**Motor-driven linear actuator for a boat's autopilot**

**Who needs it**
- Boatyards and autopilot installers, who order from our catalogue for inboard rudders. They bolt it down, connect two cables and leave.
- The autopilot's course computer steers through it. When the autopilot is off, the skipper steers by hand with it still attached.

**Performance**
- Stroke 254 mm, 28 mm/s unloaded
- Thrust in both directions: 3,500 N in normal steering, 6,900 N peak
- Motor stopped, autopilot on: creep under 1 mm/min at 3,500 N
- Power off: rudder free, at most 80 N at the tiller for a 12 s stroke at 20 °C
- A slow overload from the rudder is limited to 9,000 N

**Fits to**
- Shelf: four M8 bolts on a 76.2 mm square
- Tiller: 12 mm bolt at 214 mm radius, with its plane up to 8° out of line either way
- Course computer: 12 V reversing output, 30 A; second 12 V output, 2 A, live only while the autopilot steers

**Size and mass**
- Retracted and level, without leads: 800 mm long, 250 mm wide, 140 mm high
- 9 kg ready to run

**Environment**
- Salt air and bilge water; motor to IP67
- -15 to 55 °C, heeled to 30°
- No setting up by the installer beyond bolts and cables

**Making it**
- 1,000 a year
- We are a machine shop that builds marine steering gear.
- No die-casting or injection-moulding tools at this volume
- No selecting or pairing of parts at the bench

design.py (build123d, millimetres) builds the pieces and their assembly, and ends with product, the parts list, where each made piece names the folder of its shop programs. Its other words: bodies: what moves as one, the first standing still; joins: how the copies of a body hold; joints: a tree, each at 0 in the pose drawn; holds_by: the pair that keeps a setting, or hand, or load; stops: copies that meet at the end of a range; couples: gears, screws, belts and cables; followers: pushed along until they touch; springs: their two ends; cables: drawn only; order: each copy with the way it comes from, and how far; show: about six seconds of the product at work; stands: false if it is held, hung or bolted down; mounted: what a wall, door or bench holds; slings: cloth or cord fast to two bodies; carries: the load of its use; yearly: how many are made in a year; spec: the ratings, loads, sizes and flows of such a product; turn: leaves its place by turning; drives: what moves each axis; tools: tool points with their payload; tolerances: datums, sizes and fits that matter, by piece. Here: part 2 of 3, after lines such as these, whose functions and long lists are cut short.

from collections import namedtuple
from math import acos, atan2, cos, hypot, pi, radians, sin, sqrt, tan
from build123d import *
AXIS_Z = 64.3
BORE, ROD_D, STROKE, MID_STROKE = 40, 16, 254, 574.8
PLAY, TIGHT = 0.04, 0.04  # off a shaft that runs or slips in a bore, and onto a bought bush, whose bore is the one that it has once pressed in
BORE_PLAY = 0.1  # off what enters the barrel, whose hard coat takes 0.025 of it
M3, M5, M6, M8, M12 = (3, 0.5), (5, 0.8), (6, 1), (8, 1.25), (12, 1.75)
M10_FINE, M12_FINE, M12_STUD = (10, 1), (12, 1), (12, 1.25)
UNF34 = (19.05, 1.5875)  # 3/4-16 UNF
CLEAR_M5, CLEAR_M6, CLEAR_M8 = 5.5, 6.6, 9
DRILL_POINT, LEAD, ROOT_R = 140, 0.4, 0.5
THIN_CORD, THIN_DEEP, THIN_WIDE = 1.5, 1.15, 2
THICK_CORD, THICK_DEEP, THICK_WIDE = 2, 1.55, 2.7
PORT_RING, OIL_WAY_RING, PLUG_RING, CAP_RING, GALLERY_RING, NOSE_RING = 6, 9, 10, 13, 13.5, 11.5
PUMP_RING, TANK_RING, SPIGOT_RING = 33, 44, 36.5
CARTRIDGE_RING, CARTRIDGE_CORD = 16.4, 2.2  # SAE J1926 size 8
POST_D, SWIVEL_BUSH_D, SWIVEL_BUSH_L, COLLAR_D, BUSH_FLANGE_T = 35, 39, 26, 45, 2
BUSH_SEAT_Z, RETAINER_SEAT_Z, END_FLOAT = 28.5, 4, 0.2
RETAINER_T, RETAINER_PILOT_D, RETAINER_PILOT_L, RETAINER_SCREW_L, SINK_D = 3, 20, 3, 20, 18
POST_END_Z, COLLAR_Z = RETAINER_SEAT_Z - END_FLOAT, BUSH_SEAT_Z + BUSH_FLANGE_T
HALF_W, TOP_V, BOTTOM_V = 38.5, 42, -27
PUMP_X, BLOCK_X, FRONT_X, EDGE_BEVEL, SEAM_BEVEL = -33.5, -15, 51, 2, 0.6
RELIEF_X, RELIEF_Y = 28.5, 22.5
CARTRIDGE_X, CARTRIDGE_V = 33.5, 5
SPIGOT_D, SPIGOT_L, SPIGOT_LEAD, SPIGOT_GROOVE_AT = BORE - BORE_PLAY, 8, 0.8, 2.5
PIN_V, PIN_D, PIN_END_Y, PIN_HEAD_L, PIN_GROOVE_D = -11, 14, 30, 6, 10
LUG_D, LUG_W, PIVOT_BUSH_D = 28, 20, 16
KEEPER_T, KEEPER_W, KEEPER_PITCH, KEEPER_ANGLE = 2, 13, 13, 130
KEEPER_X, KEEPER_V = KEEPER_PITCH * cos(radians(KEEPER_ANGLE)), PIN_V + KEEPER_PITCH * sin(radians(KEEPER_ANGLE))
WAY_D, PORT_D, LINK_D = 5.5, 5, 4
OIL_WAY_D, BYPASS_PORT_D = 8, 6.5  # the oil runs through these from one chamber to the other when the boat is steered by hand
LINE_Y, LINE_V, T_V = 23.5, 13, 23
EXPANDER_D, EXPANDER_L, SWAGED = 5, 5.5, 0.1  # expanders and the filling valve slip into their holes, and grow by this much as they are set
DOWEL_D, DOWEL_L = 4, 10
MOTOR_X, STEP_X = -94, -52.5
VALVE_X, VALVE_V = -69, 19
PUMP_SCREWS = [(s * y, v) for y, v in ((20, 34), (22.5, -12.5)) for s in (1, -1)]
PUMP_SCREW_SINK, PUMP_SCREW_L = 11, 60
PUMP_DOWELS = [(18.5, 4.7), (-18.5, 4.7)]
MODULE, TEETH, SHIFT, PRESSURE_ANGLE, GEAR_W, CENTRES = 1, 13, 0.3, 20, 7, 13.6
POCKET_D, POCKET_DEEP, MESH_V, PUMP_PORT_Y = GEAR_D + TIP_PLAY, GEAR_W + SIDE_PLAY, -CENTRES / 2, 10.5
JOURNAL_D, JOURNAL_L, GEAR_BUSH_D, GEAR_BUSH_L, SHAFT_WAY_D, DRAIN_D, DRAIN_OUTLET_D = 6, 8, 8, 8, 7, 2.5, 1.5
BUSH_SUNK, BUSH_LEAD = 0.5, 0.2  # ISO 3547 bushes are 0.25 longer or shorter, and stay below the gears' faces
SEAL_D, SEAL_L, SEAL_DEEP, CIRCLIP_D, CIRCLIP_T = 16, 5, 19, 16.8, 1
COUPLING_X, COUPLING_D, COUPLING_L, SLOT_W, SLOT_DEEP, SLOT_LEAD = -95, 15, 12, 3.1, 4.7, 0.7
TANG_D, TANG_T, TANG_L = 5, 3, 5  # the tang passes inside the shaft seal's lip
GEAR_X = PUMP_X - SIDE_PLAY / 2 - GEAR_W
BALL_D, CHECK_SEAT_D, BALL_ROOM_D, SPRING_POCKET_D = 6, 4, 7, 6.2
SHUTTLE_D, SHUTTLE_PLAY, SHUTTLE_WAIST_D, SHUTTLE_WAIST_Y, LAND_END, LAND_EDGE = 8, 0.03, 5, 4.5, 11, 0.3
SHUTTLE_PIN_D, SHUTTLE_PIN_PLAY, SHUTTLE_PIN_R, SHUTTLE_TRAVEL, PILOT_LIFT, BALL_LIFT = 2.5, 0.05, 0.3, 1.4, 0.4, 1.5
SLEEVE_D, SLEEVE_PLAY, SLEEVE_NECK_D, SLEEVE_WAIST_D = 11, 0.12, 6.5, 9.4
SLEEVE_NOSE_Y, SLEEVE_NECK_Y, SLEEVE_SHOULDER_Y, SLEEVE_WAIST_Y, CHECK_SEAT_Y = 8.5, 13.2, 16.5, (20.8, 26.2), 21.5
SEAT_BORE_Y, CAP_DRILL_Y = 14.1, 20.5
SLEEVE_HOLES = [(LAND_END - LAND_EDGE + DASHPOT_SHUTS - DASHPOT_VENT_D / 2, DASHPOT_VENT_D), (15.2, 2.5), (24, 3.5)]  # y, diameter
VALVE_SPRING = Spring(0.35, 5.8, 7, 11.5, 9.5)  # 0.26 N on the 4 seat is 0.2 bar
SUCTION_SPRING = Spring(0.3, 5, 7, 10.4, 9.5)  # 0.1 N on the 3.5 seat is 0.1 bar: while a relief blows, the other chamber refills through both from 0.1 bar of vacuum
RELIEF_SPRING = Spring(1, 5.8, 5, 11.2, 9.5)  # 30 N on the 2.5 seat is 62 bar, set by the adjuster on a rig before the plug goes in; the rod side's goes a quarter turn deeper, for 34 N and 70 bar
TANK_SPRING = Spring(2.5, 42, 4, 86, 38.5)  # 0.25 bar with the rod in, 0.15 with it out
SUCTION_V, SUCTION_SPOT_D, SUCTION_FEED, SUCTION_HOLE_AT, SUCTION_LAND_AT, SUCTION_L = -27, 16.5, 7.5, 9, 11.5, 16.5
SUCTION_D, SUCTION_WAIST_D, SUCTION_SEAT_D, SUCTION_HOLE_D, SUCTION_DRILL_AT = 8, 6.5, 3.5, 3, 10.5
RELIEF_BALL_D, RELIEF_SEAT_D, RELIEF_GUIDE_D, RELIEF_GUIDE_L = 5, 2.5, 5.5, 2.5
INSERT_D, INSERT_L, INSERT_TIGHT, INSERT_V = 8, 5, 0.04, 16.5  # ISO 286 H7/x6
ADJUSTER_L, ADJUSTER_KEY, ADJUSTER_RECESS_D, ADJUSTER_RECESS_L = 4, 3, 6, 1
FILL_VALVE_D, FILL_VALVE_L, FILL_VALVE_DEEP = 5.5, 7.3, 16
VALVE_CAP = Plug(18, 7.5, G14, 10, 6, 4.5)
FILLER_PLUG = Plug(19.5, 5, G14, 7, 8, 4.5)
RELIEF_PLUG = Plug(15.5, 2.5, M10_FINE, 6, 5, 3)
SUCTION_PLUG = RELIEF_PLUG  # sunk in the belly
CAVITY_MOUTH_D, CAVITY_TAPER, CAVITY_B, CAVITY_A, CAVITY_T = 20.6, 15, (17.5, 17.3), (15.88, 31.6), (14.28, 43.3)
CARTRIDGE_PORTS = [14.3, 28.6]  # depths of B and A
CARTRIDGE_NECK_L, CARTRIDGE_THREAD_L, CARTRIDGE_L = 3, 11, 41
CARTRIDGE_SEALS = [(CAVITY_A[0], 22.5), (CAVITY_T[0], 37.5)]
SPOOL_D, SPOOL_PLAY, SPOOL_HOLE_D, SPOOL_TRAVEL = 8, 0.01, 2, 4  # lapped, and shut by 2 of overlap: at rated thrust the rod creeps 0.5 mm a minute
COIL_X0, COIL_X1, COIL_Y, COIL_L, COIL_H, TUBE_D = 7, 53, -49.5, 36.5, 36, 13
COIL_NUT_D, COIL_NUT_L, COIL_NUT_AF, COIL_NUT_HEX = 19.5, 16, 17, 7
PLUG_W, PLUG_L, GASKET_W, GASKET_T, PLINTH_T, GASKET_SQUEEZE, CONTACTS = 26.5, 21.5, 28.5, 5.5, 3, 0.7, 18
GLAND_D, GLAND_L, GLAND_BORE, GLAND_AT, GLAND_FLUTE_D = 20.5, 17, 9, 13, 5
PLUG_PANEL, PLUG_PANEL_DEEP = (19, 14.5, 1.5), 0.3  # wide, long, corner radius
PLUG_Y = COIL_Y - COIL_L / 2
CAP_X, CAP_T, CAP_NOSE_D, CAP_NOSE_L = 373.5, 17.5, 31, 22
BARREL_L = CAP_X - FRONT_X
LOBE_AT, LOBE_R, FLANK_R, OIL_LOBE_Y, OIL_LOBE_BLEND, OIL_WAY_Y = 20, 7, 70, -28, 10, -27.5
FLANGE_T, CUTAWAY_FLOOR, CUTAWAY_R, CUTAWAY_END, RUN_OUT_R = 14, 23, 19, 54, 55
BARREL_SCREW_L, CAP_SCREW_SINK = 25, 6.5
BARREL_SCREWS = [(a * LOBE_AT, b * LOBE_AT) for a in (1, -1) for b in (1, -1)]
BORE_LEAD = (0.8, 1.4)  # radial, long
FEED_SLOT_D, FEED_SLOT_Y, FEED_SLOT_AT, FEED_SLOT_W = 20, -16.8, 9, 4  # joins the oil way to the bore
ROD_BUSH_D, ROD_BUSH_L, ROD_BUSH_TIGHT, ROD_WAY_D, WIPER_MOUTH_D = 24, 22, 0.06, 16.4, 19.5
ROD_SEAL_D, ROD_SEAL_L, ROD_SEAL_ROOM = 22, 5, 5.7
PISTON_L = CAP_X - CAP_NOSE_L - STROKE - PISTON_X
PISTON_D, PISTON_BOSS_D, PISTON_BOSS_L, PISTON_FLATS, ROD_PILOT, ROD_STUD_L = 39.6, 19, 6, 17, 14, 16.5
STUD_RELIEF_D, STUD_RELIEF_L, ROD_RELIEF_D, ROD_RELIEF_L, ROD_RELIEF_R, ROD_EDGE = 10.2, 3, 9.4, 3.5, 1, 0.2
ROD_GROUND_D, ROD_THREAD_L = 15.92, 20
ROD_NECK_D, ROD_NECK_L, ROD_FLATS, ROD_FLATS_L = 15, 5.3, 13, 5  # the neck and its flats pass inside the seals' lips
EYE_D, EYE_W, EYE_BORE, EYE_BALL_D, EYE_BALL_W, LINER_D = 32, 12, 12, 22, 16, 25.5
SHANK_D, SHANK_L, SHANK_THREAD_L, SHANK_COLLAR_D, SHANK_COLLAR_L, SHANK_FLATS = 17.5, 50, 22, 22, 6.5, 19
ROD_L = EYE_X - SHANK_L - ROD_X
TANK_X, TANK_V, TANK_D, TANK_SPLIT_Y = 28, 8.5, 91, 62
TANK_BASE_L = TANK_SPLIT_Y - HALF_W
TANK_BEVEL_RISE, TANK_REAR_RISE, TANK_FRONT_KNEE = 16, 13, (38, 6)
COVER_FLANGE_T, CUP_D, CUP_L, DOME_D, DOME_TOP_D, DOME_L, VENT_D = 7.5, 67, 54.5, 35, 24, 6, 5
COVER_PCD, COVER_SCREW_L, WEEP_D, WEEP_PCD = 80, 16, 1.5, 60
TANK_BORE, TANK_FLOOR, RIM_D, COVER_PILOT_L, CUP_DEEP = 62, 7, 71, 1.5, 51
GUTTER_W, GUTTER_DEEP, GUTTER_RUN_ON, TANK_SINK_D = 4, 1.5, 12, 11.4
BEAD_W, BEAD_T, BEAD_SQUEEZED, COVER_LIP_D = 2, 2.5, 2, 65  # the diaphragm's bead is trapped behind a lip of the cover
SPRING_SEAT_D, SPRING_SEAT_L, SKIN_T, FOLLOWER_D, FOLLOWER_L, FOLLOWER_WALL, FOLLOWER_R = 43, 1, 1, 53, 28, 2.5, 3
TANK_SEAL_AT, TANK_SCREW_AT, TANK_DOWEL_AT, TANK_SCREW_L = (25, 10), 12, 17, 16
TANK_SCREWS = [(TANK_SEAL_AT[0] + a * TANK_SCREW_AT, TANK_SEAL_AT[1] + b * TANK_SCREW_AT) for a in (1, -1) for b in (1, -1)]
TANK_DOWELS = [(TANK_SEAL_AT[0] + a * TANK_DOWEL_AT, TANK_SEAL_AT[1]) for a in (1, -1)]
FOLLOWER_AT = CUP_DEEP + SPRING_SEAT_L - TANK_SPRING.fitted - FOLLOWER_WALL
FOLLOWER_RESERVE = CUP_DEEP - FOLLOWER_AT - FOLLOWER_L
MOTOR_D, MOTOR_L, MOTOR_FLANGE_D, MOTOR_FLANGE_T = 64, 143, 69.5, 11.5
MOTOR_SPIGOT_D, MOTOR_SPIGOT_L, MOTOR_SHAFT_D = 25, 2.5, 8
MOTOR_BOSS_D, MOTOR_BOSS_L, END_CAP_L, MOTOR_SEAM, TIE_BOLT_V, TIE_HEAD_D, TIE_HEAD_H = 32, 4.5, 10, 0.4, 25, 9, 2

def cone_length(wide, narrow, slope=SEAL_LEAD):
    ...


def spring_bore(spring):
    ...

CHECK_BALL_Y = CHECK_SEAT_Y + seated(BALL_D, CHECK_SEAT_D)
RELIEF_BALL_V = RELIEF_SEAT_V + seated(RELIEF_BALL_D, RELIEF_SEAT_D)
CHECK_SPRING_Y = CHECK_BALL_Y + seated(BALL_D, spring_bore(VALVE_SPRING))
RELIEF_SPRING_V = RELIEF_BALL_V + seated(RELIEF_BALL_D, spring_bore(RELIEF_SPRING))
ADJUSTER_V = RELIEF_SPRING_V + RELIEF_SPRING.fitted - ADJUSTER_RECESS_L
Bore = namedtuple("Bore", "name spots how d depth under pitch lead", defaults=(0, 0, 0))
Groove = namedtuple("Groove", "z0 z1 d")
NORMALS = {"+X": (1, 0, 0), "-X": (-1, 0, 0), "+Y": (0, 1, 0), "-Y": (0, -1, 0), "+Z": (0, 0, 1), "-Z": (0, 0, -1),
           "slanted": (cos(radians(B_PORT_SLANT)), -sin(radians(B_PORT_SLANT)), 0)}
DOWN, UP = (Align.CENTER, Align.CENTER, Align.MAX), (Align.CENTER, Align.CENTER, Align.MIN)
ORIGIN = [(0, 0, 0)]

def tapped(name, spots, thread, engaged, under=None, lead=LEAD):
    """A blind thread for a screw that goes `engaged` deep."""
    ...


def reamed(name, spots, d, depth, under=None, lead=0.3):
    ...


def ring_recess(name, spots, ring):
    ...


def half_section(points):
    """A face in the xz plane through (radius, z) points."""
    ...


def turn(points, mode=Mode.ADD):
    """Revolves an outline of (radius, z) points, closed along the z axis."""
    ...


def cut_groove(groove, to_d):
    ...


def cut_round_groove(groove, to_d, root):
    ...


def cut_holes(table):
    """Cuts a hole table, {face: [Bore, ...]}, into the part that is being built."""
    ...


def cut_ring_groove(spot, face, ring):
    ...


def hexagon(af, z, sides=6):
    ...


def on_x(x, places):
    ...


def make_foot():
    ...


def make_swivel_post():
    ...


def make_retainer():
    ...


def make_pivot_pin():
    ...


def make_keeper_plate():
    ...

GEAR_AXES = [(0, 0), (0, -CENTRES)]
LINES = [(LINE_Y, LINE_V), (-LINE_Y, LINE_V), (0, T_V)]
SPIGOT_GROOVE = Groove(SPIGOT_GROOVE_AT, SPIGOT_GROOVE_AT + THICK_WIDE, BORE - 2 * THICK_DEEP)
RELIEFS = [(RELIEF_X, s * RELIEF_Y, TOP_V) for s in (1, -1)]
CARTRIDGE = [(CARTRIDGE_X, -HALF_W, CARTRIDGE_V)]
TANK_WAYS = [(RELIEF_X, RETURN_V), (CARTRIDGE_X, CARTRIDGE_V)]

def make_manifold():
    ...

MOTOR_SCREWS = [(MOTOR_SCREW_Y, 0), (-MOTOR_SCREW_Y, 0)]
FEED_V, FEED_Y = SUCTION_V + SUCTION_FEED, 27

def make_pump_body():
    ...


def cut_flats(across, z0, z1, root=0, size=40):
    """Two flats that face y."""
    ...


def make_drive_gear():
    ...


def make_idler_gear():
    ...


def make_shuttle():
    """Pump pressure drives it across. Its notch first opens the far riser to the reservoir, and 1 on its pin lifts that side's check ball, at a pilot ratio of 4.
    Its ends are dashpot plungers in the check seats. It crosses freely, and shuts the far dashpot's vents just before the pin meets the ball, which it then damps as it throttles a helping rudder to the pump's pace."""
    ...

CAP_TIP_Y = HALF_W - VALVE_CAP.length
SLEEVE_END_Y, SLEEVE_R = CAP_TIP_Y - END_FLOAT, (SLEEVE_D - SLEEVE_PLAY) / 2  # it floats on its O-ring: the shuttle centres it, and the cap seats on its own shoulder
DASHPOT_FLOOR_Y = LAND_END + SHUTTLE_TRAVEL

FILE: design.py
CHECK_SEAT_OUTLINE = [(SLEEVE_WAIST_D / 2 - 0.2, SLEEVE_NOSE_Y), (SLEEVE_WAIST_D / 2, SLEEVE_NOSE_Y + 0.2), (SLEEVE_WAIST_D / 2, SLEEVE_SHOULDER_Y),
                      (SLEEVE_R - 0.2, SLEEVE_SHOULDER_Y), (SLEEVE_R, SLEEVE_SHOULDER_Y + 0.2), (SLEEVE_R, SLEEVE_END_Y)]
CHECK_SEAT_GROOVES = [Groove(SLEEVE_SHOULDER_Y + 0.8, SLEEVE_SHOULDER_Y + 0.8 + THIN_WIDE, SLEEVE_D - 2 * THIN_DEEP), Groove(*SLEEVE_WAIST_Y, SLEEVE_WAIST_D),
                      Groove(SLEEVE_NECK_Y, SLEEVE_SHOULDER_Y, SLEEVE_NECK_D)]
CHECK_SEAT_BORES = {
    "-Z": [Bore("dashpot", [(0, 0, SLEEVE_NOSE_Y)], "bored", SHUTTLE_D, DASHPOT_FLOOR_Y - SLEEVE_NOSE_Y, lead=0.2),
           reamed("pin guide", [(0, 0, DASHPOT_FLOOR_Y)], SHUTTLE_PIN_D, SEAT_BORE_Y - DASHPOT_FLOOR_Y + 1, lead=SHUTTLE_PIN_R)],
    "+Z": [Bore("ball room", [(0, 0, SLEEVE_END_Y)], "flat", BALL_ROOM_D, SLEEVE_END_Y - CHECK_SEAT_Y),
           reamed("seat", [(0, 0, SLEEVE_END_Y)], CHECK_SEAT_D, SLEEVE_END_Y - SEAT_BORE_Y - 1, SLEEVE_END_Y - SEAT_BORE_Y, lead=0)],
    "+X": [Bore("oil hole", [(SLEEVE_D / 2, 0, y)], "drilled", d, SLEEVE_D) for y, d in SLEEVE_HOLES],
}


def make_check_seat():
    with BuildPart() as seat:
        turn(CHECK_SEAT_OUTLINE)
        for groove in CHECK_SEAT_GROOVES:
            cut_groove(groove, SLEEVE_D + 1)
        cut_holes(CHECK_SEAT_BORES)
    return seat.part


def plug_outline(plug, nose=None):
    """Head above z = 0, thread below it."""
    r, pitch, edge = plug.thread[0] / 2, plug.thread[1], 0.8
    tip = nose or [(r - 0.7 * pitch, -plug.length), (r, 0.7 * pitch - plug.length)]
    return [*tip, (r, 0), (plug.head_d / 2, 0), (plug.head_d / 2, plug.head_h - edge), (plug.head_d / 2 - edge, plug.head_h)]


def plug_relief(plug):
    """The thread runs out in a neck under the head."""
    d, pitch = plug.thread
    return Groove(-round(1.5 * pitch, 1), 0, round(d - 1.3 * pitch, 1))


def key_pilot(plug):
    return Bore("key socket pilot", [(0, 0, plug.head_h)], "drilled", plug.key + 0.1, plug.key_deep + 0.7)


def build_plug(plug, nose=None):
    turn(plug_outline(plug, nose))
    cut_groove(plug_relief(plug), plug.thread[0] + 1)
    cut_holes({"+Z": [key_pilot(plug)]})
    extrude(hexagon(plug.key, plug.head_h), -plug.key_deep, mode=Mode.SUBTRACT)


VALVE_CAP_BORES = {"-Z": [Bore("spring pocket", [(0, 0, -VALVE_CAP.length)], "flat", SPRING_POCKET_D, round(CHECK_SPRING_Y + VALVE_SPRING.fitted - CAP_TIP_Y, 2), lead=0.3)]}


def make_valve_cap():
    with BuildPart() as cap:
        build_plug(VALVE_CAP)
        cut_holes(VALVE_CAP_BORES)
    return cap.part


def make_filler_plug():
    with BuildPart() as plug:
        build_plug(FILLER_PLUG)
    return plug.part


def make_relief_plug():
    with BuildPart() as plug:
        build_plug(RELIEF_PLUG)
    return plug.part


SUCTION_R = (SUCTION_D - PLAY) / 2
SUCTION_NOSE = [(SUCTION_R - 0.5, -SUCTION_L), (SUCTION_R, 0.5 - SUCTION_L), (SUCTION_R, -SUCTION_PLUG.length), (M10_FINE[0] / 2 - 0.7, -SUCTION_PLUG.length),
                (M10_FINE[0] / 2, 0.7 - SUCTION_PLUG.length)]
SUCTION_GROOVES = [Groove(-SUCTION_LAND_AT - 1.5 - THIN_WIDE, -SUCTION_LAND_AT - 1.5, SUCTION_D - 2 * THIN_DEEP), Groove(-SUCTION_LAND_AT, -SUCTION_PLUG.length, SUCTION_WAIST_D)]
SUCTION_BORES = {"-Z": [Bore("seat", [(0, 0, -SUCTION_L)], "drilled", SUCTION_SEAT_D, SUCTION_L - SUCTION_HOLE_AT + 2)],
                 "+Y": [Bore("oil hole", [(0, SUCTION_D / 2, -SUCTION_HOLE_AT)], "drilled", SUCTION_HOLE_D, SUCTION_D)]}


def make_suction_seat():
    with BuildPart() as seat:
        build_plug(SUCTION_PLUG, SUCTION_NOSE)
        for groove in SUCTION_GROOVES:
            cut_groove(groove, SUCTION_D + 0.5)
        cut_holes(SUCTION_BORES)
    return seat.part


ADJUSTER_OUTLINE = [(M10_FINE[0] / 2 - 0.6, 0), (M10_FINE[0] / 2, 0.6), (M10_FINE[0] / 2, ADJUSTER_L)]
ADJUSTER_BORES = {"-Z": [Bore("spring seat", ORIGIN, "flat", ADJUSTER_RECESS_D, ADJUSTER_RECESS_L), Bore("key socket pilot", ORIGIN, "drilled", ADJUSTER_KEY + 0.1, ADJUSTER_L + 1)]}


def make_relief_adjuster():
    with BuildPart() as adjuster:
        turn(ADJUSTER_OUTLINE)
        cut_holes(ADJUSTER_BORES)
        extrude(hexagon(ADJUSTER_KEY, 0), ADJUSTER_L, mode=Mode.SUBTRACT)
    return adjuster.part


INSERT_R = (INSERT_D + INSERT_TIGHT) / 2
INSERT_OUTLINE = [(INSERT_R - LEAD, 0), (INSERT_R, LEAD), (INSERT_R, INSERT_L)]
INSERT_BORES = {"+Z": [Bore("ball guide", [(0, 0, INSERT_L)], "flat", RELIEF_GUIDE_D, RELIEF_GUIDE_L), reamed("seat", [(0, 0, INSERT_L)], RELIEF_SEAT_D, INSERT_L + 1, lead=0)]}


def make_relief_seat():
    """Hardened, and pressed into the manifold; its cup guides the ball."""
    with BuildPart() as seat:
        turn(INSERT_OUTLINE)
        cut_holes(INSERT_BORES)
    return seat.part


def tube(bore, outer, length):
    with BuildPart() as part:
        Cylinder(outer / 2, length, align=UP)
        Hole(bore / 2)
    return part.part


def make_valve_spring():
    return tube(spring_bore(VALVE_SPRING), VALVE_SPRING.outer, VALVE_SPRING.fitted)


def make_suction_spring():
    return tube(spring_bore(SUCTION_SPRING), SUCTION_SPRING.outer, SUCTION_SPRING.fitted)


def make_relief_spring():
    return tube(spring_bore(RELIEF_SPRING), RELIEF_SPRING.outer, RELIEF_SPRING.fitted)


def make_reservoir_spring():
    return tube(spring_bore(TANK_SPRING), TANK_SPRING.outer, TANK_SPRING.fitted)


# ---------------------------------------------------------------- Cylinder

def barrel_section():
    """Four screw lobes and the oil lobe, joined by hollow flanks, as (y, height)."""
    lobes = [Vector(*p) for p in ((LOBE_AT, -LOBE_AT), (LOBE_AT, LOBE_AT), (-LOBE_AT, LOBE_AT), (OIL_LOBE_Y, 0), (-LOBE_AT, -LOBE_AT))]
    flanks = []
    for a, b, r in zip(lobes, lobes[1:] + lobes[:1], (FLANK_R, FLANK_R, OIL_LOBE_BLEND, OIL_LOBE_BLEND, FLANK_R)):
        out = (b - a).cross(Vector(0, 0, 1)).normalized()
        centre = (a + b) / 2 + out * sqrt((r + LOBE_R) ** 2 - ((b - a).length / 2) ** 2)
        flanks.append((a + (centre - a).normalized() * LOBE_R, centre - out * r, b + (centre - b).normalized() * LOBE_R))
    with BuildSketch() as section:
        with BuildLine():
            for k, lobe in enumerate(lobes):
                ThreePointArc(flanks[k - 1][2], lobe + lobe.normalized() * LOBE_R, flanks[k][0])
                ThreePointArc(*flanks[k])
        make_face()
    return section.sketch


BARREL_BORES = {
    "-X": [Bore("flange screws", on_x(0, BARREL_SCREWS), "drilled", CLEAR_M6, FLANGE_T + 1)],
    "+X": [tapped("cap screws", on_x(BARREL_L, BARREL_SCREWS), M6, BARREL_SCREW_L - CAP_T + CAP_SCREW_SINK)],
}


def make_barrel():
    with BuildPart() as barrel:
        extrude(Plane.YZ * barrel_section(), BARREL_L, dir=(1, 0, 0))
        with BuildPart(mode=Mode.PRIVATE) as cutaway:  # room for a flange screw and its key
            with BuildSketch(Plane.YZ.offset(CUTAWAY_END)) as flute:
                with Locations((0, CUTAWAY_FLOOR + CUTAWAY_R)):
                    Circle(CUTAWAY_R)
            extrude(amount=FLANGE_T - CUTAWAY_END)
            revolve(flute.sketch, Axis((CUTAWAY_END, 0, CUTAWAY_FLOOR + RUN_OUT_R), (0, -1, 0)), 60)
        for corner in (45, 135, 225, 315):
            add(cutaway.part, rotation=(corner, 0, 0), mode=Mode.SUBTRACT)
        with BuildPart(mode=Mode.PRIVATE) as bore:
            turn([(BORE / 2 + BORE_LEAD[0], 0), (BORE / 2, BORE_LEAD[1]), (BORE / 2, BARREL_L - BORE_LEAD[1]), (BORE / 2 + BORE_LEAD[0], BARREL_L)])
        add(Plane.YZ * bore.part, mode=Mode.SUBTRACT)
        with Locations(Plane.YZ.location):
            with Locations((OIL_WAY_Y, 0, 0)):
                Cylinder(OIL_WAY_D / 2, BARREL_L, align=UP, mode=Mode.SUBTRACT)
            with Locations((FEED_SLOT_Y, 0, BARREL_L - FEED_SLOT_AT)):
                Cylinder(FEED_SLOT_D / 2, FEED_SLOT_W, align=DOWN, mode=Mode.SUBTRACT)
        cut_holes(BARREL_BORES)
    return barrel.part


# The cap's z runs along the rod from the barrel's end; its x and y are the barrel's y and height.
CAP_SPIGOT = [(CAP_NOSE_D / 2 - 0.8, -CAP_NOSE_L), (CAP_NOSE_D / 2, 0.8 - CAP_NOSE_L), (CAP_NOSE_D / 2, -SPIGOT_L), (SPIGOT_D / 2 - SPIGOT_LEAD, -SPIGOT_L),
              (SPIGOT_D / 2, SPIGOT_LEAD - SPIGOT_L), (SPIGOT_D / 2, 0)]
CAP_GROOVE = Groove(-SPIGOT_GROOVE.z1, -SPIGOT_GROOVE.z0, SPIGOT_GROOVE.d)
BUSH_END_Z = ROD_BUSH_L + END_FLOAT - CAP_NOSE_L
CAP_ROOM = [(ROD_BUSH_D / 2 + 0.6, -CAP_NOSE_L), (ROD_BUSH_D / 2, 0.6 - CAP_NOSE_L), (ROD_BUSH_D / 2, BUSH_END_Z), (ROD_SEAL_D / 2 + LEAD, BUSH_END_Z), (ROD_SEAL_D / 2, BUSH_END_Z + 0.7),
            (ROD_SEAL_D / 2, BUSH_END_Z + ROD_SEAL_ROOM), (ROD_WAY_D / 2, BUSH_END_Z + ROD_SEAL_ROOM), (ROD_WAY_D / 2, CAP_T)]
WIPER_GROOVE = Groove(11.5, 15.5, 22)
WIPER_MOUTH = Groove(WIPER_GROOVE.z1, CAP_T, WIPER_MOUTH_D)
CAP_SCREWS = [(x, y, CAP_T) for x, y in BARREL_SCREWS]
CAP_BORES = {"-Z": [ring_recess("oil way seal", [(OIL_WAY_Y, 0, 0)], OIL_WAY_RING)],
             "+Z": [Bore("screw heads", CAP_SCREWS, "flat", 11, CAP_SCREW_SINK), Bore("screws", CAP_SCREWS, "drilled", CLEAR_M6, CAP_T + 0.5)]}


def make_front_cap():
    with BuildPart() as cap:
        extrude(barrel_section(), CAP_T, dir=(0, 0, 1))
        chamfer(cap.edges().group_by(Axis.Z)[-1], LEAD)
        turn(CAP_SPIGOT)
        cut_groove(CAP_GROOVE, BORE + 1)
        turn(CAP_ROOM, Mode.SUBTRACT)
        for groove in (WIPER_GROOVE, WIPER_MOUTH):
            cut_groove(groove, ROD_D)
        cut_holes(CAP_BORES)
    return cap.part


ROD_BUSH_OUTLINE = [((ROD_BUSH_D + ROD_BUSH_TIGHT) / 2, 0), ((ROD_BUSH_D + ROD_BUSH_TIGHT) / 2, ROD_BUSH_L - LEAD), (ROD_BUSH_D / 2 - LEAD, ROD_BUSH_L)]
ROD_BUSH_BORE = [(ROD_D / 2 + 0.8, 0), (ROD_D / 2, 1.4), (ROD_D / 2, ROD_BUSH_L)]


def make_rod_bush():
    with BuildPart() as part:
        turn(ROD_BUSH_OUTLINE)
        turn(ROD_BUSH_BORE, Mode.SUBTRACT)
    return part.part


PISTON_OUTLINE = [(PISTON_BOSS_D / 2 - 0.5, 0), (PISTON_BOSS_D / 2, 0.5), (PISTON_BOSS_D / 2, PISTON_BOSS_L), (PISTON_D / 2 - 1, PISTON_BOSS_L), (PISTON_D / 2, PISTON_BOSS_L + 1),
                  (PISTON_D / 2, PISTON_L - 1), (PISTON_D / 2 - 1, PISTON_L)]
WEAR_RING_GROOVE, PISTON_SEAL_GROOVE = Groove(11, 20.7, 37), Groove(27, 30.2, 32.5)
PISTON_BORES = {"+Z": [Bore("rod pilot", [(0, 0, PISTON_L)], "bored", ROD_D, ROD_PILOT, lead=LEAD),
                       tapped("rod thread", [(0, 0, PISTON_L - ROD_PILOT)], M12_STUD, ROD_STUD_L, lead=0.1)]}


def make_piston():
    with BuildPart() as piston:
        turn(PISTON_OUTLINE)
        for groove in (WEAR_RING_GROOVE, PISTON_SEAL_GROOVE):
            cut_groove(groove, BORE)
        cut_flats(PISTON_FLATS, 0, PISTON_BOSS_L)
        cut_holes(PISTON_BORES)
    return piston.part


ROD_GROUND_L = ROD_L - ROD_NECK_L - cone_length(ROD_GROUND_D, ROD_NECK_D)
ROD_OUTLINE = [(M12_STUD[0] / 2 - 0.9, -ROD_STUD_L), (M12_STUD[0] / 2, 0.9 - ROD_STUD_L), (M12_STUD[0] / 2, 0), (ROD_GROUND_D / 2 - ROD_EDGE, 0), (ROD_GROUND_D / 2, ROD_EDGE),
               (ROD_GROUND_D / 2, ROD_GROUND_L), (ROD_NECK_D / 2, ROD_L - ROD_NECK_L), (ROD_NECK_D / 2, ROD_L - ROD_EDGE), (ROD_NECK_D / 2 - ROD_EDGE, ROD_L),
               (M12[0] / 2, ROD_L), (M12[0] / 2, ROD_L + ROD_THREAD_L - 1.2), (M12[0] / 2 - 1.2, ROD_L + ROD_THREAD_L)]
ROD_RELIEFS = [Groove(-STUD_RELIEF_L, 0, STUD_RELIEF_D), Groove(ROD_L, ROD_L + ROD_RELIEF_L, ROD_RELIEF_D)]


def make_rod():
    """Cold-drawn bar of 380 MPa proof stress: the pin lies below its axis, so peak thrust bends it to 180 MPa at full stroke."""
    with BuildPart() as rod:
        turn(ROD_OUTLINE)
        for groove in ROD_RELIEFS:
            cut_round_groove(groove, ROD_D, ROD_RELIEF_R)
        cut_flats(ROD_FLATS, ROD_L - ROD_FLATS_L, ROD_L)
    return rod.part


# ---------------------------------------------------------------- Reservoir
# These pieces have z along the product's y, and y downward.

def in_tank(places, z):
    return [(x - TANK_X, TANK_V - v, z) for x, v in places]


COVER_SCREWS = [(COVER_PCD / 2 * cos(radians(a)), COVER_PCD / 2 * sin(radians(a))) for a in (45, 135, 225, 315)]
LEDGE_Z = -COVER_PILOT_L - BEAD_SQUEEZED  # from the cover's joint face
RIM_Z = TANK_BASE_L + LEDGE_Z
TANK_BASE_OUTLINE = [(TANK_D / 2, 0), (TANK_D / 2, TANK_BASE_L - LEAD), (TANK_D / 2 - LEAD, TANK_BASE_L)]
TANK_BASE_ROOM = [(TANK_BORE / 2, TANK_FLOOR), (TANK_BORE / 2, RIM_Z), (RIM_D / 2, RIM_Z), (RIM_D / 2, TANK_BASE_L - LEAD), (RIM_D / 2 + LEAD, TANK_BASE_L)]
# Bevels that run out to the manifold's edges: the way they face, then (distance from the axis, z) at each end
TANK_BEVELS = [((0, -1), (TOP_V - TANK_V, 0), (TANK_D / 2, TANK_BEVEL_RISE)), ((0, 1), (TANK_V - BOTTOM_V, 0), (TANK_D / 2, TANK_BEVEL_RISE)),
               ((-1, 0), (TANK_X - BLOCK_X, 0), (TANK_D / 2, TANK_REAR_RISE)),
               ((1, 0), (FRONT_X - TANK_X, 0), TANK_FRONT_KNEE), ((1, 0), TANK_FRONT_KNEE, (TANK_D / 2, TANK_FRONT_KNEE[1] + TANK_D / 2 - TANK_FRONT_KNEE[0]))]
TANK_BASE_BORES = {
    "-Z": [Bore("oil ways", in_tank(TANK_WAYS, 0), "drilled", WAY_D, TANK_FLOOR + 1), reamed("dowels", in_tank(TANK_DOWELS, 0), DOWEL_D, TANK_FLOOR + 1)],
    "+Z": [Bore("countersunk screws", in_tank(TANK_SCREWS, TANK_FLOOR), "drilled", CLEAR_M5, TANK_FLOOR + 1, lead=(TANK_SINK_D - CLEAR_M5) / 2),
           tapped("cover screws", [(x, y, TANK_BASE_L) for x, y in COVER_SCREWS], M6, COVER_SCREW_L - COVER_FLANGE_T)],
}
# A gutter runs through both oil ways and on past the follower's rim, so that the diaphragm can't shut them.
UPPER_WAY, LOWER_WAY = (Vector(spot) for spot in in_tank(TANK_WAYS, TANK_FLOOR))
GUTTER = [LOWER_WAY, UPPER_WAY + (UPPER_WAY - LOWER_WAY).normalized() * GUTTER_RUN_ON]

def make_reservoir_base():
    with BuildPart() as base:
        turn(TANK_BASE_OUTLINE)
        for (x, y), (r0, z0), (r1, z1) in TANK_BEVELS:
            far = (2 * r1 - r0, 2 * z1 - z0)
            with BuildSketch(Plane((0, 0, 0), x_dir=(x, y, 0), z_dir=(y, -x, 0))):
                Polygon((r0, z0), (far[0], z0), far, align=None)
            extrude(amount=TANK_D, both=True, mode=Mode.SUBTRACT)
        turn(TANK_BASE_ROOM, Mode.SUBTRACT)
        with BuildSketch(Plane.XY.offset(TANK_FLOOR)):
            SlotCenterPoint(tuple((GUTTER[0] + GUTTER[1]) / 2)[:2], tuple(GUTTER[1])[:2], GUTTER_W)
        extrude(amount=-GUTTER_DEEP, mode=Mode.SUBTRACT)
        cut_ring_groove(in_tank([TANK_SEAL_AT], 0)[0], "-Z", TANK_RING)
        cut_holes(TANK_BASE_BORES)
    return base.part


LIP_Z = LEDGE_Z + SKIN_T
COVER_OUTLINE = [(COVER_LIP_D / 2 - 0.2, LIP_Z), (COVER_LIP_D / 2, LIP_Z + 0.2), (COVER_LIP_D / 2, -COVER_PILOT_L),
                 (RIM_D / 2 - 0.05 - LEAD, -COVER_PILOT_L), (RIM_D / 2 - 0.05, LEAD - COVER_PILOT_L), (RIM_D / 2 - 0.05, 0), (TANK_D / 2 - LEAD, 0), (TANK_D / 2, LEAD),
                 (TANK_D / 2, COVER_FLANGE_T - 0.6), (TANK_D / 2 - 0.6, COVER_FLANGE_T), (CUP_D / 2, COVER_FLANGE_T), (CUP_D / 2, CUP_L - 0.6), (CUP_D / 2 - 0.6, CUP_L),
                 (DOME_D / 2, CUP_L), (DOME_TOP_D / 2, CUP_L + DOME_L)]
COVER_ROOM = [(TANK_BORE / 2 + LEAD, LIP_Z), (TANK_BORE / 2, LIP_Z + LEAD), (TANK_BORE / 2, CUP_DEEP), (SPRING_SEAT_D / 2, CUP_DEEP), (SPRING_SEAT_D / 2, CUP_DEEP + SPRING_SEAT_L)]
COVER_VENT = Bore("vent", [(0, 0, CUP_L + DOME_L)], "drilled", VENT_D, CUP_L + DOME_L - CUP_DEEP)
COVER_HOLES = {"-Z": [Bore("screws", [(x, y, 0) for x, y in COVER_SCREWS], "drilled", CLEAR_M6, COVER_FLANGE_T + 0.5)],
               "+Z": [Bore("weep holes", [(x * WEEP_PCD / 2, y * WEEP_PCD / 2, CUP_L) for x, y in ((1, 0), (0, 1), (-1, 0), (0, -1))], "drilled", WEEP_D, CUP_L - CUP_DEEP + 0.5)]}


def make_reservoir_cover():
    with BuildPart() as cover:
        turn(COVER_OUTLINE)
        turn(COVER_ROOM, Mode.SUBTRACT)
        cut_holes({"+Z": [COVER_VENT]})
        cut_holes(COVER_HOLES)
    return cover.part


def diaphragm_face(inset):
    """The diaphragm's air side (inset 0) or oil side (inset SKIN_T), from the bead's outer edge to the axis."""
    wall, skirt, fold_z = TANK_BORE / 2 - inset, FOLLOWER_D / 2 + inset, FOLLOWER_AT + FOLLOWER_R + FOLLOWER_RESERVE / 2
    inner = COVER_LIP_D / 2 + 0.3
    bead = [(inner + BEAD_W, LEDGE_Z)] if inset else [(inner + BEAD_W, LEDGE_Z + BEAD_T), (inner, LEDGE_Z + BEAD_T), (inner, LIP_Z)]
    with BuildLine() as line:
        Polyline(*bead, (wall, LIP_Z - inset), (wall, fold_z))
        ThreePointArc((wall, fold_z), ((wall + skirt) / 2, fold_z + (wall - skirt) / 2), (skirt, fold_z))
        FilletPolyline((skirt, fold_z), (skirt, FOLLOWER_AT - inset), (0, FOLLOWER_AT - inset), radius=FOLLOWER_R + inset)
    return Wire(line.edges())


def make_diaphragm():
    """A rolling diaphragm, as it lies with the rod in and the oil at 20 C."""
    air, oil = diaphragm_face(0), diaphragm_face(SKIN_T)
    with BuildPart() as diaphragm:
        with BuildSketch(Plane.XZ):
            with BuildLine():
                add([air, oil])
                Line(air @ 0, oil @ 0)
                Line(air @ 1, oil @ 1)
            make_face()
        revolve(axis=Axis.Z)
    return diaphragm.part


FOLLOWER_GUIDE_D = TANK_BORE - 0.4
FOLLOWER_ROOM = [(FOLLOWER_D / 2 - FOLLOWER_WALL, FOLLOWER_WALL), (FOLLOWER_D / 2 - FOLLOWER_WALL, FOLLOWER_L - 0.5), (FOLLOWER_D / 2 - FOLLOWER_WALL + 0.5, FOLLOWER_L)]


def make_follower():
    with BuildPart() as follower:
        Cylinder(FOLLOWER_D / 2, FOLLOWER_L, align=UP)
        fillet(follower.edges().sort_by(Axis.Z)[0], FOLLOWER_R)
        with Locations((0, 0, FOLLOWER_L)):  # a guide that runs in the cup, behind the diaphragm's fold
            Cylinder(FOLLOWER_GUIDE_D / 2, FOLLOWER_WALL, align=DOWN)
        turn(FOLLOWER_ROOM, Mode.SUBTRACT)
    return follower.part


# ---------------------------------------------------------------- Bought parts

def socket_screw(thread, length):
    """ISO 4762."""
    d = thread[0]
    head, key = {3: (5.5, 2.5), 5: (8.5, 4), 6: (10, 5)}[d]
    with BuildPart() as screw:
        turn([(d / 2 - 0.12 * d, -length), (d / 2, 0.12 * d - length), (d / 2, 0), (head / 2, 0), (head / 2, 0.9 * d), (head / 2 - 0.08 * d, d)])
        extrude(hexagon(key, d), -0.55 * d, mode=Mode.SUBTRACT)
    return screw.part


def countersunk_screw(thread, length):
    """ISO 10642."""
    d = thread[0]
    with BuildPart() as screw:
        turn([(0.4 * d, -length), (d / 2, 0.1 * d - length), (d / 2, -0.62 * d), (1.12 * d, 0)])
        extrude(hexagon({5: 3, 8: 5}[d], 0), -0.44 * d, mode=Mode.SUBTRACT)
    return screw.part


def make_dowel():
    """ISO 2338."""
    with BuildPart() as dowel:
        Cylinder(DOWEL_D / 2, DOWEL_L, align=UP)
        chamfer(dowel.edges().filter_by(GeomType.CIRCLE), 0.4)
    return dowel.part


def o_ring(bore, cord):
    with BuildPart() as ring:
        Torus((bore + cord) / 2, cord / 2)
    return ring.part


def ball(d):
    with BuildPart() as part:
        Sphere(d / 2)
    return part.part


def bush(bore, outer, length):
    """ISO 3547."""
    r, back, edge = bore / 2, (outer + TIGHT) / 2, 0.3
    end = [(r, edge), (r + edge, 0), (back - 0.2, 0), (back, 2 * edge)]
    return ring_of([*end, *[(x, length - z) for x, z in end[::-1]]])


def ring_of(points):
    with BuildPart() as ring:
        revolve(half_section(points), Axis.Z)
    return ring.part


def make_swivel_bush():
    r, low = (SWIVEL_BUSH_D + TIGHT) / 2, BUSH_FLANGE_T - SWIVEL_BUSH_L
    return ring_of([(POST_D / 2, low), (r, low), (r, 0), (COLLAR_D / 2, 0), (COLLAR_D / 2, BUSH_FLANGE_T), (POST_D / 2 + 0.8, BUSH_FLANGE_T), (POST_D / 2, BUSH_FLANGE_T - 0.8)])


def make_shaft_seal():
    r, lip = SEAL_D / 2 + 0.1, JOURNAL_D / 2 - 0.2
    return ring_of([(lip + 0.8, 0), (r, 0), (r, SEAL_L), (r - 1.5, SEAL_L), (r - 1.5, 1.5), (lip + 1.8, 1.5), (lip + 1.5, SEAL_L - 0.8), (lip, SEAL_L - 1.5)])


def make_rod_seal():
    """A U-cup, open toward the oil."""
    inner, outer = ROD_D / 2, ROD_SEAL_D / 2
    return ring_of([(inner - 0.3, 0), (inner + 0.9, 0), ((inner + outer) / 2, 2.5), (outer - 0.9, 0), (outer + 0.3, 0), (outer, ROD_SEAL_L), (inner + 0.1, ROD_SEAL_L)])


def make_wiper():
    inner, outer, heel = ROD_D / 2, WIPER_GROOVE.d / 2, WIPER_GROOVE.z1 - WIPER_GROOVE.z0
    return ring_of([(inner + 0.4, 0), (outer + 0.15, 0), (outer + 0.15, heel), (WIPER_MOUTH_D / 2 - 0.2, heel), (inner + 0.6, heel + 2), (inner - 0.3, heel + 2)])


def make_piston_seal():
    return tube(PISTON_SEAL_GROOVE.d - 0.5, BORE + 0.5, 2.8)


def make_wear_ring():
    with BuildPart() as ring:
        add(tube(WEAR_RING_GROOVE.d, BORE - BORE_PLAY, WEAR_RING_GROOVE.z1 - WEAR_RING_GROOVE.z0 - 0.2))
        Box(BORE, 1, BORE, align=(Align.MIN, Align.CENTER, Align.CENTER), mode=Mode.SUBTRACT)
    return ring.part


def make_circlip():
    """DIN 472, for a 16 bore."""
    with BuildPart() as clip:
        add(tube(CIRCLIP_D - 4, CIRCLIP_D, CIRCLIP_T))
        Box(CIRCLIP_D, 4, 4 * CIRCLIP_T, align=(Align.MIN, Align.CENTER, Align.CENTER), mode=Mode.SUBTRACT)
    return clip.part


def make_expander():
    with BuildPart() as plug:
        Cylinder((EXPANDER_D + SWAGED) / 2, EXPANDER_L, align=DOWN)
        Cylinder(EXPANDER_D / 2 - 0.7, 1, align=DOWN, mode=Mode.SUBTRACT)
    return plug.part


def make_filling_valve():
    """Shut by its own spring; the bleeding tool screws into the filler port and holds its pin down, which opens it both ways."""
    with BuildPart() as valve:
        Cylinder((FILL_VALVE_D + SWAGED) / 2, FILL_VALVE_L, align=UP)
        with Locations((0, 0, FILL_VALVE_L)):
            Hole(1.5, 2.5)
        Cylinder(0.6, FILL_VALVE_L + 1, align=UP)
        Cylinder(1.8, 2.5, align=UP, mode=Mode.SUBTRACT)
    return valve.part


def make_pin_cap():
    with BuildPart() as cap:
        turn([(M5[0] / 2 - 0.3, -4), (M5[0] / 2 + 0.02, -3), (M5[0] / 2 + 0.02, 0), (4.5, 0), (4.5, 0.8), (3.5, 1.5)])
    return cap.part


MOTOR_WELL, END_SHIELD_T, ARMATURE_D, ARMATURE_L, COMMUTATOR_D, COMMUTATOR_L = 3, 16, 40, 62, 20, 18


def make_motor():
    """Its face lies on z = 0, its can below."""
    with BuildPart() as motor:
        turn([(MOTOR_BOSS_D / 2, -MOTOR_L - MOTOR_BOSS_L), (MOTOR_BOSS_D / 2, -MOTOR_L), (MOTOR_D / 2 - 1, -MOTOR_L), (MOTOR_D / 2, 1 - MOTOR_L), (MOTOR_D / 2, -MOTOR_FLANGE_T),
              (MOTOR_FLANGE_D / 2 - 0.5, -MOTOR_FLANGE_T), (MOTOR_FLANGE_D / 2, 0.5 - MOTOR_FLANGE_T), (MOTOR_FLANGE_D / 2, 0), ((MOTOR_SPIGOT_D - PLAY) / 2, 0),
              ((MOTOR_SPIGOT_D - PLAY) / 2, MOTOR_SPIGOT_L - LEAD), (MOTOR_SPIGOT_D / 2 - LEAD, MOTOR_SPIGOT_L)])
        seam = END_CAP_L - MOTOR_L
        revolve(half_section([(MOTOR_D / 2 - MOTOR_SEAM, seam), (MOTOR_D / 2, seam - MOTOR_SEAM), (MOTOR_D / 2, seam + MOTOR_SEAM)]), Axis.Z, mode=Mode.SUBTRACT)
        with BuildPart(mode=Mode.PRIVATE) as head:  # of a tie bolt
            Cylinder(TIE_HEAD_D / 2, TIE_HEAD_H, align=DOWN)
            fillet(head.edges().sort_by(Axis.Z)[0], 0.9 * TIE_HEAD_H)
            extrude(hexagon(3, -TIE_HEAD_H), 0.75 * TIE_HEAD_H, mode=Mode.SUBTRACT)
        with Locations(*[(0, s * TIE_BOLT_V, -MOTOR_L) for s in (1, -1)]):
            add(head.part)
        with Locations((0, 0, MOTOR_SPIGOT_L)):
            CounterBoreHole(MOTOR_SHAFT_D / 2 + 0.025, COUPLING_D / 2 + 1.5, MOTOR_SPIGOT_L + MOTOR_WELL, MOTOR_L - 2)
        with Locations((0, 0, -END_SHIELD_T)):
            Cylinder(ARMATURE_D / 2 + 0.6, MOTOR_L - 2 * END_SHIELD_T, align=DOWN, mode=Mode.SUBTRACT)
        with Locations(*MOTOR_SCREWS):
            Hole(M6[0] / 2, MOTOR_FLANGE_T - 1)
    return motor.part


def make_motor_shaft():
    tip = COUPLING_X + SLOT_DEEP - END_FLOAT - MOTOR_X
    with BuildPart() as shaft:
        turn([(MOTOR_SHAFT_D / 2, MOTOR_SPIGOT_L + 2.1 - MOTOR_L), (MOTOR_SHAFT_D / 2, tip)])
        with Locations((0, 0, -END_SHIELD_T - 14)):
            Cylinder(ARMATURE_D / 2, ARMATURE_L, align=DOWN)
            Cylinder(COMMUTATOR_D / 2, ARMATURE_L + 10 + COMMUTATOR_L, align=DOWN)
        with Locations(*[(s * (TANG_T + MOTOR_SHAFT_D) / 2, 0, tip) for s in (1, -1)]):
            Box(MOTOR_SHAFT_D, 2 * MOTOR_SHAFT_D, TANG_L, align=DOWN, mode=Mode.SUBTRACT)
    return shaft.part


CARTRIDGE_HEX_L = -HALF_W - COIL_Y
TUBE_END = CARTRIDGE_HEX_L + COIL_L + 10


def make_bypass_valve():
    """The cartridge seats on z = 0, with its armature tube above."""
    a, t, waist = (CAVITY_A[0] - 0.1) / 2, (CAVITY_T[0] - 0.1) / 2, 6
    (_, seal_a), (_, seal_t) = CARTRIDGE_SEALS
    with BuildPart() as valve:
        turn([(t - 0.5, -CARTRIDGE_L), (t, 0.5 - CARTRIDGE_L), (t, 2.5 - seal_t), (waist, 2.5 - seal_t), (waist, -seal_a - 2.2), (a, -seal_a - 2.2), (a, 2.5 - seal_a),
              (waist, 2.5 - seal_a), (waist, -CARTRIDGE_THREAD_L), (UNF34[0] / 2, -CARTRIDGE_THREAD_L), (UNF34[0] / 2, -CARTRIDGE_NECK_L),
              (CARTRIDGE_RING / 2, -CARTRIDGE_NECK_L), (CARTRIDGE_RING / 2, 0), (13.5, 0), (13.5, CARTRIDGE_HEX_L),
              (TUBE_D / 2, CARTRIDGE_HEX_L), (TUBE_D / 2, CARTRIDGE_HEX_L + COIL_L - 1), (M12_FINE[0] / 2, CARTRIDGE_HEX_L + COIL_L - 1), (M12_FINE[0] / 2, TUBE_END)])
        with BuildSketch(Plane.XY.offset(2)):
            Circle(16)
            RegularPolygon(12, 6, major_radius=False, mode=Mode.SUBTRACT)
        extrude(amount=CARTRIDGE_HEX_L, mode=Mode.SUBTRACT)
        for d, at in CARTRIDGE_SEALS:
            cut_groove(Groove(-at - THIN_WIDE / 2, -at + THIN_WIDE / 2, d - 2 * THIN_DEEP), d + 1)
        turn([(SPOOL_D / 2 - 0.8, -CARTRIDGE_L), (SPOOL_D / 2 - 0.8, 3 - CARTRIDGE_L), (SPOOL_D / 2, 3 - CARTRIDGE_L), (SPOOL_D / 2, SPOOL_TRAVEL)], Mode.SUBTRACT)
        cut_spool_ports()
    return valve.part


def cut_spool_ports():
    with Locations(*[(0, 0, -at) for at in CARTRIDGE_PORTS]):
        for turned in (30, 90, 150):
            Cylinder(SPOOL_HOLE_D / 2, CAVITY_A[0], rotation=(90, turned, 0), mode=Mode.SUBTRACT)


def make_bypass_spool():
    """At rest its holes join A and B to the reservoir; the coil draws it out and shuts them."""
    with BuildPart() as spool:
        turn([((SPOOL_D - SPOOL_PLAY) / 2, 3 - CARTRIDGE_L), ((SPOOL_D - SPOOL_PLAY) / 2, 0)])
        Hole(SPOOL_D / 2 - 1.5)
        cut_spool_ports()
    return spool.part


PLUG_FACE_X = COIL_X0 - PLINTH_T
BLADES = [(0, CONTACTS / 2, 6, 0.8), (0, -CONTACTS / 2, 6, 0.8), (CONTACTS / 2, 0, 0.8, 6)]  # plus, minus and earth: place, then size


def blade_outline(room=0):
    with BuildSketch() as blades:
        for x, y, w, h in BLADES:
            with Locations((x, y)):
                Rectangle(w + room, h + room)
    return blades.sketch


def make_coil():
    """Its plug face lies on z = 0, its tube runs along y."""
    with BuildPart() as coil:
        with Locations((0, 0, -PLINTH_T)):
            Box(COIL_H, COIL_L, COIL_X1 - COIL_X0, align=DOWN)
        chamfer(coil.edges(), 0.5)
        Box(GASKET_W, GASKET_W, PLINTH_T, align=DOWN)
        with Locations((0, 0, PLUG_FACE_X - CARTRIDGE_X)):
            Cylinder(TUBE_D / 2 + 0.1, COIL_L, rotation=(90, 0, 0), mode=Mode.SUBTRACT)
        Hole(M3[0] / 2, 8)
        extrude(blade_outline(), GASKET_T + 7)
    return coil.part


def make_plug_gasket():
    with BuildPart() as gasket:
        Box(GASKET_W, GASKET_W, GASKET_T + GASKET_SQUEEZE, align=UP)
        fillet(gasket.edges().filter_by(Axis.Z), 2)
        extrude(blade_outline(0.2), GASKET_T + GASKET_SQUEEZE, mode=Mode.SUBTRACT)
        Hole(1.7)
    return gasket.part


def make_coil_plug():
    with BuildPart() as plug:
        Box(PLUG_W, PLUG_W, PLUG_L, align=UP)
        fillet(plug.edges().filter_by(Axis.Z), 1)
        with BuildPart(mode=Mode.PRIVATE) as gland:
            turn([(GLAND_D / 2 - 2.5, 0), (GLAND_D / 2 - 2.5, 2), (GLAND_D / 2, 2), (GLAND_D / 2, GLAND_L - 4), (GLAND_BORE / 2 + 2, GLAND_L)])
            with PolarLocations((GLAND_D + GLAND_FLUTE_D) / 2 - 1.2, 8, 22.5):
                Cylinder(GLAND_FLUTE_D / 2, GLAND_L, align=UP, mode=Mode.SUBTRACT)
            with Locations((0, 0, GLAND_L)):
                Hole(GLAND_BORE / 2, GLAND_L - 4)
        add(Plane((0, -PLUG_W / 2, GLAND_AT), z_dir=(0, -1, 0)) * gland.part)
        with BuildSketch(*[Plane((s * PLUG_W / 2, 0, GLAND_AT - 1), x_dir=(0, 1, 0), z_dir=(s, 0, 0)) for s in (1, -1)]):
            RectangleRounded(*PLUG_PANEL)
        extrude(amount=-PLUG_PANEL_DEEP, mode=Mode.SUBTRACT)
        extrude(blade_outline(0.05), 8, mode=Mode.SUBTRACT)
        with Locations((0, 0, PLUG_L)):
            CounterBoreHole(1.7, 3.2, 2)
    return plug.part


def make_coil_nut():
    with BuildPart() as nut:
        turn([(COIL_NUT_D / 2, 0), (COIL_NUT_D / 2, COIL_NUT_L - 0.8), (COIL_NUT_AF / 2, COIL_NUT_L)])
        with BuildSketch(Plane.XY.offset(COIL_NUT_L)):
            Circle(COIL_NUT_D)
            RegularPolygon(COIL_NUT_AF / 2, 6, major_radius=False, mode=Mode.SUBTRACT)
        extrude(amount=-COIL_NUT_HEX, mode=Mode.SUBTRACT)
        Cylinder(M12_FINE[0] / 2, 12, align=UP, mode=Mode.SUBTRACT)
    return nut.part


def make_rod_end():
    with BuildPart() as eye:
        Sphere(EYE_D / 2)
        with BuildPart(mode=Mode.PRIVATE) as shank:
            r = SHANK_COLLAR_D / 2
            turn([(r - LEAD, 0), (r, LEAD), (r, SHANK_COLLAR_L), (SHANK_D / 2, SHANK_COLLAR_L + 1.3), (SHANK_D / 2, SHANK_L)])
        add(Plane.YZ.offset(-SHANK_L) * shank.part)
        with BuildSketch(Plane.XZ):
            side = [(EYE_D, EYE_W / 2), (-EYE_D / 2 - 2, EYE_W / 2), (-EYE_D / 2 - 7, SHANK_FLATS / 2), (-SHANK_L, SHANK_FLATS / 2)]
            Polygon(*side, *[(x, -z) for x, z in side[::-1]], align=None)
        extrude(amount=EYE_D, both=True, mode=Mode.INTERSECT)
        Hole(LINER_D / 2)
        with Locations(Plane.YZ.offset(-SHANK_L).location):
            Cylinder(M12[0] / 2, SHANK_THREAD_L, align=UP, mode=Mode.SUBTRACT)
    return eye.part


def make_rod_end_liner():
    with BuildPart() as liner:
        Cylinder(LINER_D / 2, EYE_W)
        Sphere(EYE_BALL_D / 2 + PLAY / 2, mode=Mode.SUBTRACT)
    return liner.part


def make_rod_end_ball():
    with BuildPart() as part:
        Sphere(EYE_BALL_D / 2)
        Box(EYE_D, EYE_D, EYE_BALL_W, mode=Mode.INTERSECT)
        Hole(EYE_BORE / 2)
    return part.part


# ---------------------------------------------------------------- Assembly

def at(x, y, v):
    """A point of the product, from its height above the rod's axis."""
    return [x, y, AXIS_Z + v]


def facing(face, x, y, v, turned=0):
    """A place with the piece's z along that face's normal."""
    across = (0, 1, 0) if face[1] == "X" else (1, 0, 0)
    return Plane(tuple(at(x, y, v)), x_dir=across, z_dir=NORMALS[face]).location * Rot(0, 0, turned)


SIDES = [("+Y", 1), ("-Y", -1)]
ON_AXIS = Location((0, 0, AXIS_Z))
COIL_PLACE = Plane(tuple(at(PLUG_FACE_X, PLUG_Y, CARTRIDGE_V)), x_dir=(0, 0, 1), z_dir=(-1, 0, 0)).location
THIN_IN, THICK_IN = THIN_DEEP / 2, THICK_DEEP / 2
middle = lambda groove: (groove.z0 + groove.z1) / 2

if __name__ == "__main__":
    gear_bush, dowel, valve_spring, valve_ball = bush(JOURNAL_D, GEAR_BUSH_D, GEAR_BUSH_L), make_dowel(), make_valve_spring(), ball(BALL_D)
    port_ring, oil_way_ring, plug_ring, cap_ring = (o_ring(d, THIN_CORD) for d in (PORT_RING, OIL_WAY_RING, PLUG_RING, CAP_RING))
    pump_ring, spigot_ring, expander = o_ring(PUMP_RING, THICK_CORD), o_ring(SPIGOT_RING, THICK_CORD), make_expander()
    check_seat, valve_cap, suction_seat, suction_spring = make_check_seat(), make_valve_cap(), make_suction_seat(), make_suction_spring()
    relief_seat, relief_ball, relief_spring, adjuster, relief_plug = make_relief_seat(), ball(RELIEF_BALL_D), make_relief_spring(), make_relief_adjuster(), make_relief_plug()
    check_ring, suction_ring = o_ring(SLEEVE_D - 2.5, THIN_CORD), o_ring(SUCTION_D - 2.5, THIN_CORD)
    m6_screw, pump_screw, tank_screw, cover_screw = socket_screw(M6, BARREL_SCREW_L), socket_screw(M5, PUMP_SCREW_L), countersunk_screw(M5, TANK_SCREW_L), socket_screw(M6, COVER_SCREW_L)
    tank = facing("+Y", TANK_X, TANK_SPLIT_Y, TANK_V)
    cartridge = facing("-Y", *CARTRIDGE[0])
    assembly = Compound(children=[
        Location((0, 0, 0)) * make_foot(),  # Foot-1
        Location((0, 0, BUSH_SEAT_Z)) * make_swivel_bush(),  # Swivel bush-1
        Location((0, 0, 0)) * make_swivel_post(),  # Swivel post-1
        Location((0, 0, POST_END_Z - RETAINER_T)) * make_retainer(),  # Retainer-1
        Location((0, 0, POST_END_Z - RETAINER_T + 0.04), (180, 0, 0)) * countersunk_screw(M8, RETAINER_SCREW_L),  # Retainer screw-1
        facing("+Y", 0, -LUG_W / 2, PIN_V) * bush(PIN_D, PIVOT_BUSH_D, LUG_W),  # Pivot bush-1
        facing("+Y", 0, -HALF_W - PIN_HEAD_L, PIN_V) * make_pivot_pin(),  # Pivot pin-1
        facing("-Y", 0, -HALF_W, PIN_V, KEEPER_ANGLE) * make_keeper_plate(),  # Keeper plate-1
        facing("-Y", KEEPER_X, -HALF_W - KEEPER_T, KEEPER_V) * socket_screw(M5, 10),  # Keeper screw-1
        facing("-Y", 0, -HALF_W - PIN_HEAD_L, PIN_V) * make_pin_cap(),  # Pin cap-1
        ON_AXIS * make_manifold(),  # Manifold-1
        facing("+Y", RELIEF_X, HALF_W - 0.5, LINE_V) * expander,  # Expander plug-1
        *[facing("+Z", x, y, INSERT_V) * relief_seat for x, y, _ in RELIEFS],  # Relief seat
        *[facing("+Z", x, y, RELIEF_BALL_V) * relief_ball for x, y, _ in RELIEFS],  # Relief ball
        *[facing("+Z", x, y, RELIEF_SPRING_V) * relief_spring for x, y, _ in RELIEFS],  # Relief spring
        *[facing("+Z", x, y, ADJUSTER_V) * adjuster for x, y, _ in RELIEFS],  # Relief adjuster
        *[facing("+Z", x, y, v - THIN_IN) * plug_ring for x, y, v in RELIEFS],  # Plug O-ring
        *[facing("+Z", *spot) * relief_plug for spot in RELIEFS],  # Relief plug
        cartridge * make_bypass_valve(),  # Bypass valve-1
        cartridge * make_bypass_spool(),  # Bypass spool-1
        cartridge * Pos(0, 0, -CARTRIDGE_CORD / 2) * o_ring(CARTRIDGE_RING, CARTRIDGE_CORD),  # Cartridge O-ring-1
        cartridge * Pos(0, 0, -CARTRIDGE_SEALS[0][1]) * o_ring(GALLERY_RING, THIN_CORD),  # Gallery O-ring-1
        cartridge * Pos(0, 0, -CARTRIDGE_SEALS[1][1]) * o_ring(NOSE_RING, THIN_CORD),  # Nose O-ring-1
        COIL_PLACE * make_coil(),  # Coil-1
        facing("-Y", CARTRIDGE_X, COIL_Y - COIL_L, CARTRIDGE_V, 30) * make_coil_nut(),  # Coil nut-1
        COIL_PLACE * make_plug_gasket(),  # Plug gasket-1
        COIL_PLACE * Pos(0, 0, GASKET_T) * make_coil_plug(),  # Coil plug-1
        COIL_PLACE * Pos(0, 0, GASKET_T + PLUG_L - 2) * socket_screw(M3, 30),  # Plug screw-1
        ON_AXIS * make_pump_body(),  # Pump body-1
        facing("+Y", VALVE_X, FEED_Y - 0.5, FEED_V) * expander,  # Expander plug-2
        *[facing("+X", x, y, v) * gear_bush for x in (PUMP_X + BUSH_SUNK, PUMP_X - POCKET_DEEP - BUSH_SUNK - GEAR_BUSH_L) for y, v in GEAR_AXES],  # Gear bush
        facing("+X", GEAR_X, 0, 0, -90) * make_drive_gear(),  # Drive gear-1
        facing("+X", GEAR_X, 0, -CENTRES, -90) * make_idler_gear(),  # Idler gear-1
        facing("+X", MOTOR_X + SEAL_DEEP - SEAL_L, 0, 0) * make_shaft_seal(),  # Shaft seal-1
        facing("+X", MOTOR_X + SEAL_DEEP - SEAL_L - CIRCLIP_T, 0, 0) * make_circlip(),  # Circlip-1
        *[facing("+X", PUMP_X - DOWEL_L / 2, y, v) * dowel for y, v in PUMP_DOWELS],  # Dowel
        facing("+X", PUMP_X - THICK_IN, 0, MESH_V) * pump_ring,  # Pump O-ring-1
        *[facing("+X", PUMP_X - THIN_IN, y, v) * port_ring for y, v in LINES],  # Port O-ring
        *[facing("-X", MOTOR_X + PUMP_SCREW_SINK, y, v) * pump_screw for y, v in PUMP_SCREWS],  # Pump screw
        facing("+Y", VALVE_X, 0, VALVE_V) * make_shuttle(),  # Shuttle-1
        *[facing(face, VALVE_X, 0, VALVE_V, 90) * check_seat for face, _ in SIDES],  # Check seat
        *[facing(face, VALVE_X, s * middle(CHECK_SEAT_GROOVES[0]), VALVE_V) * check_ring for face, s in SIDES],  # Check O-ring
        *[facing(face, VALVE_X, s * CHECK_BALL_Y, VALVE_V) * valve_ball for face, s in SIDES],  # Valve ball
        *[facing(face, VALVE_X, s * CHECK_SPRING_Y, VALVE_V) * valve_spring for face, s in SIDES],  # Valve spring
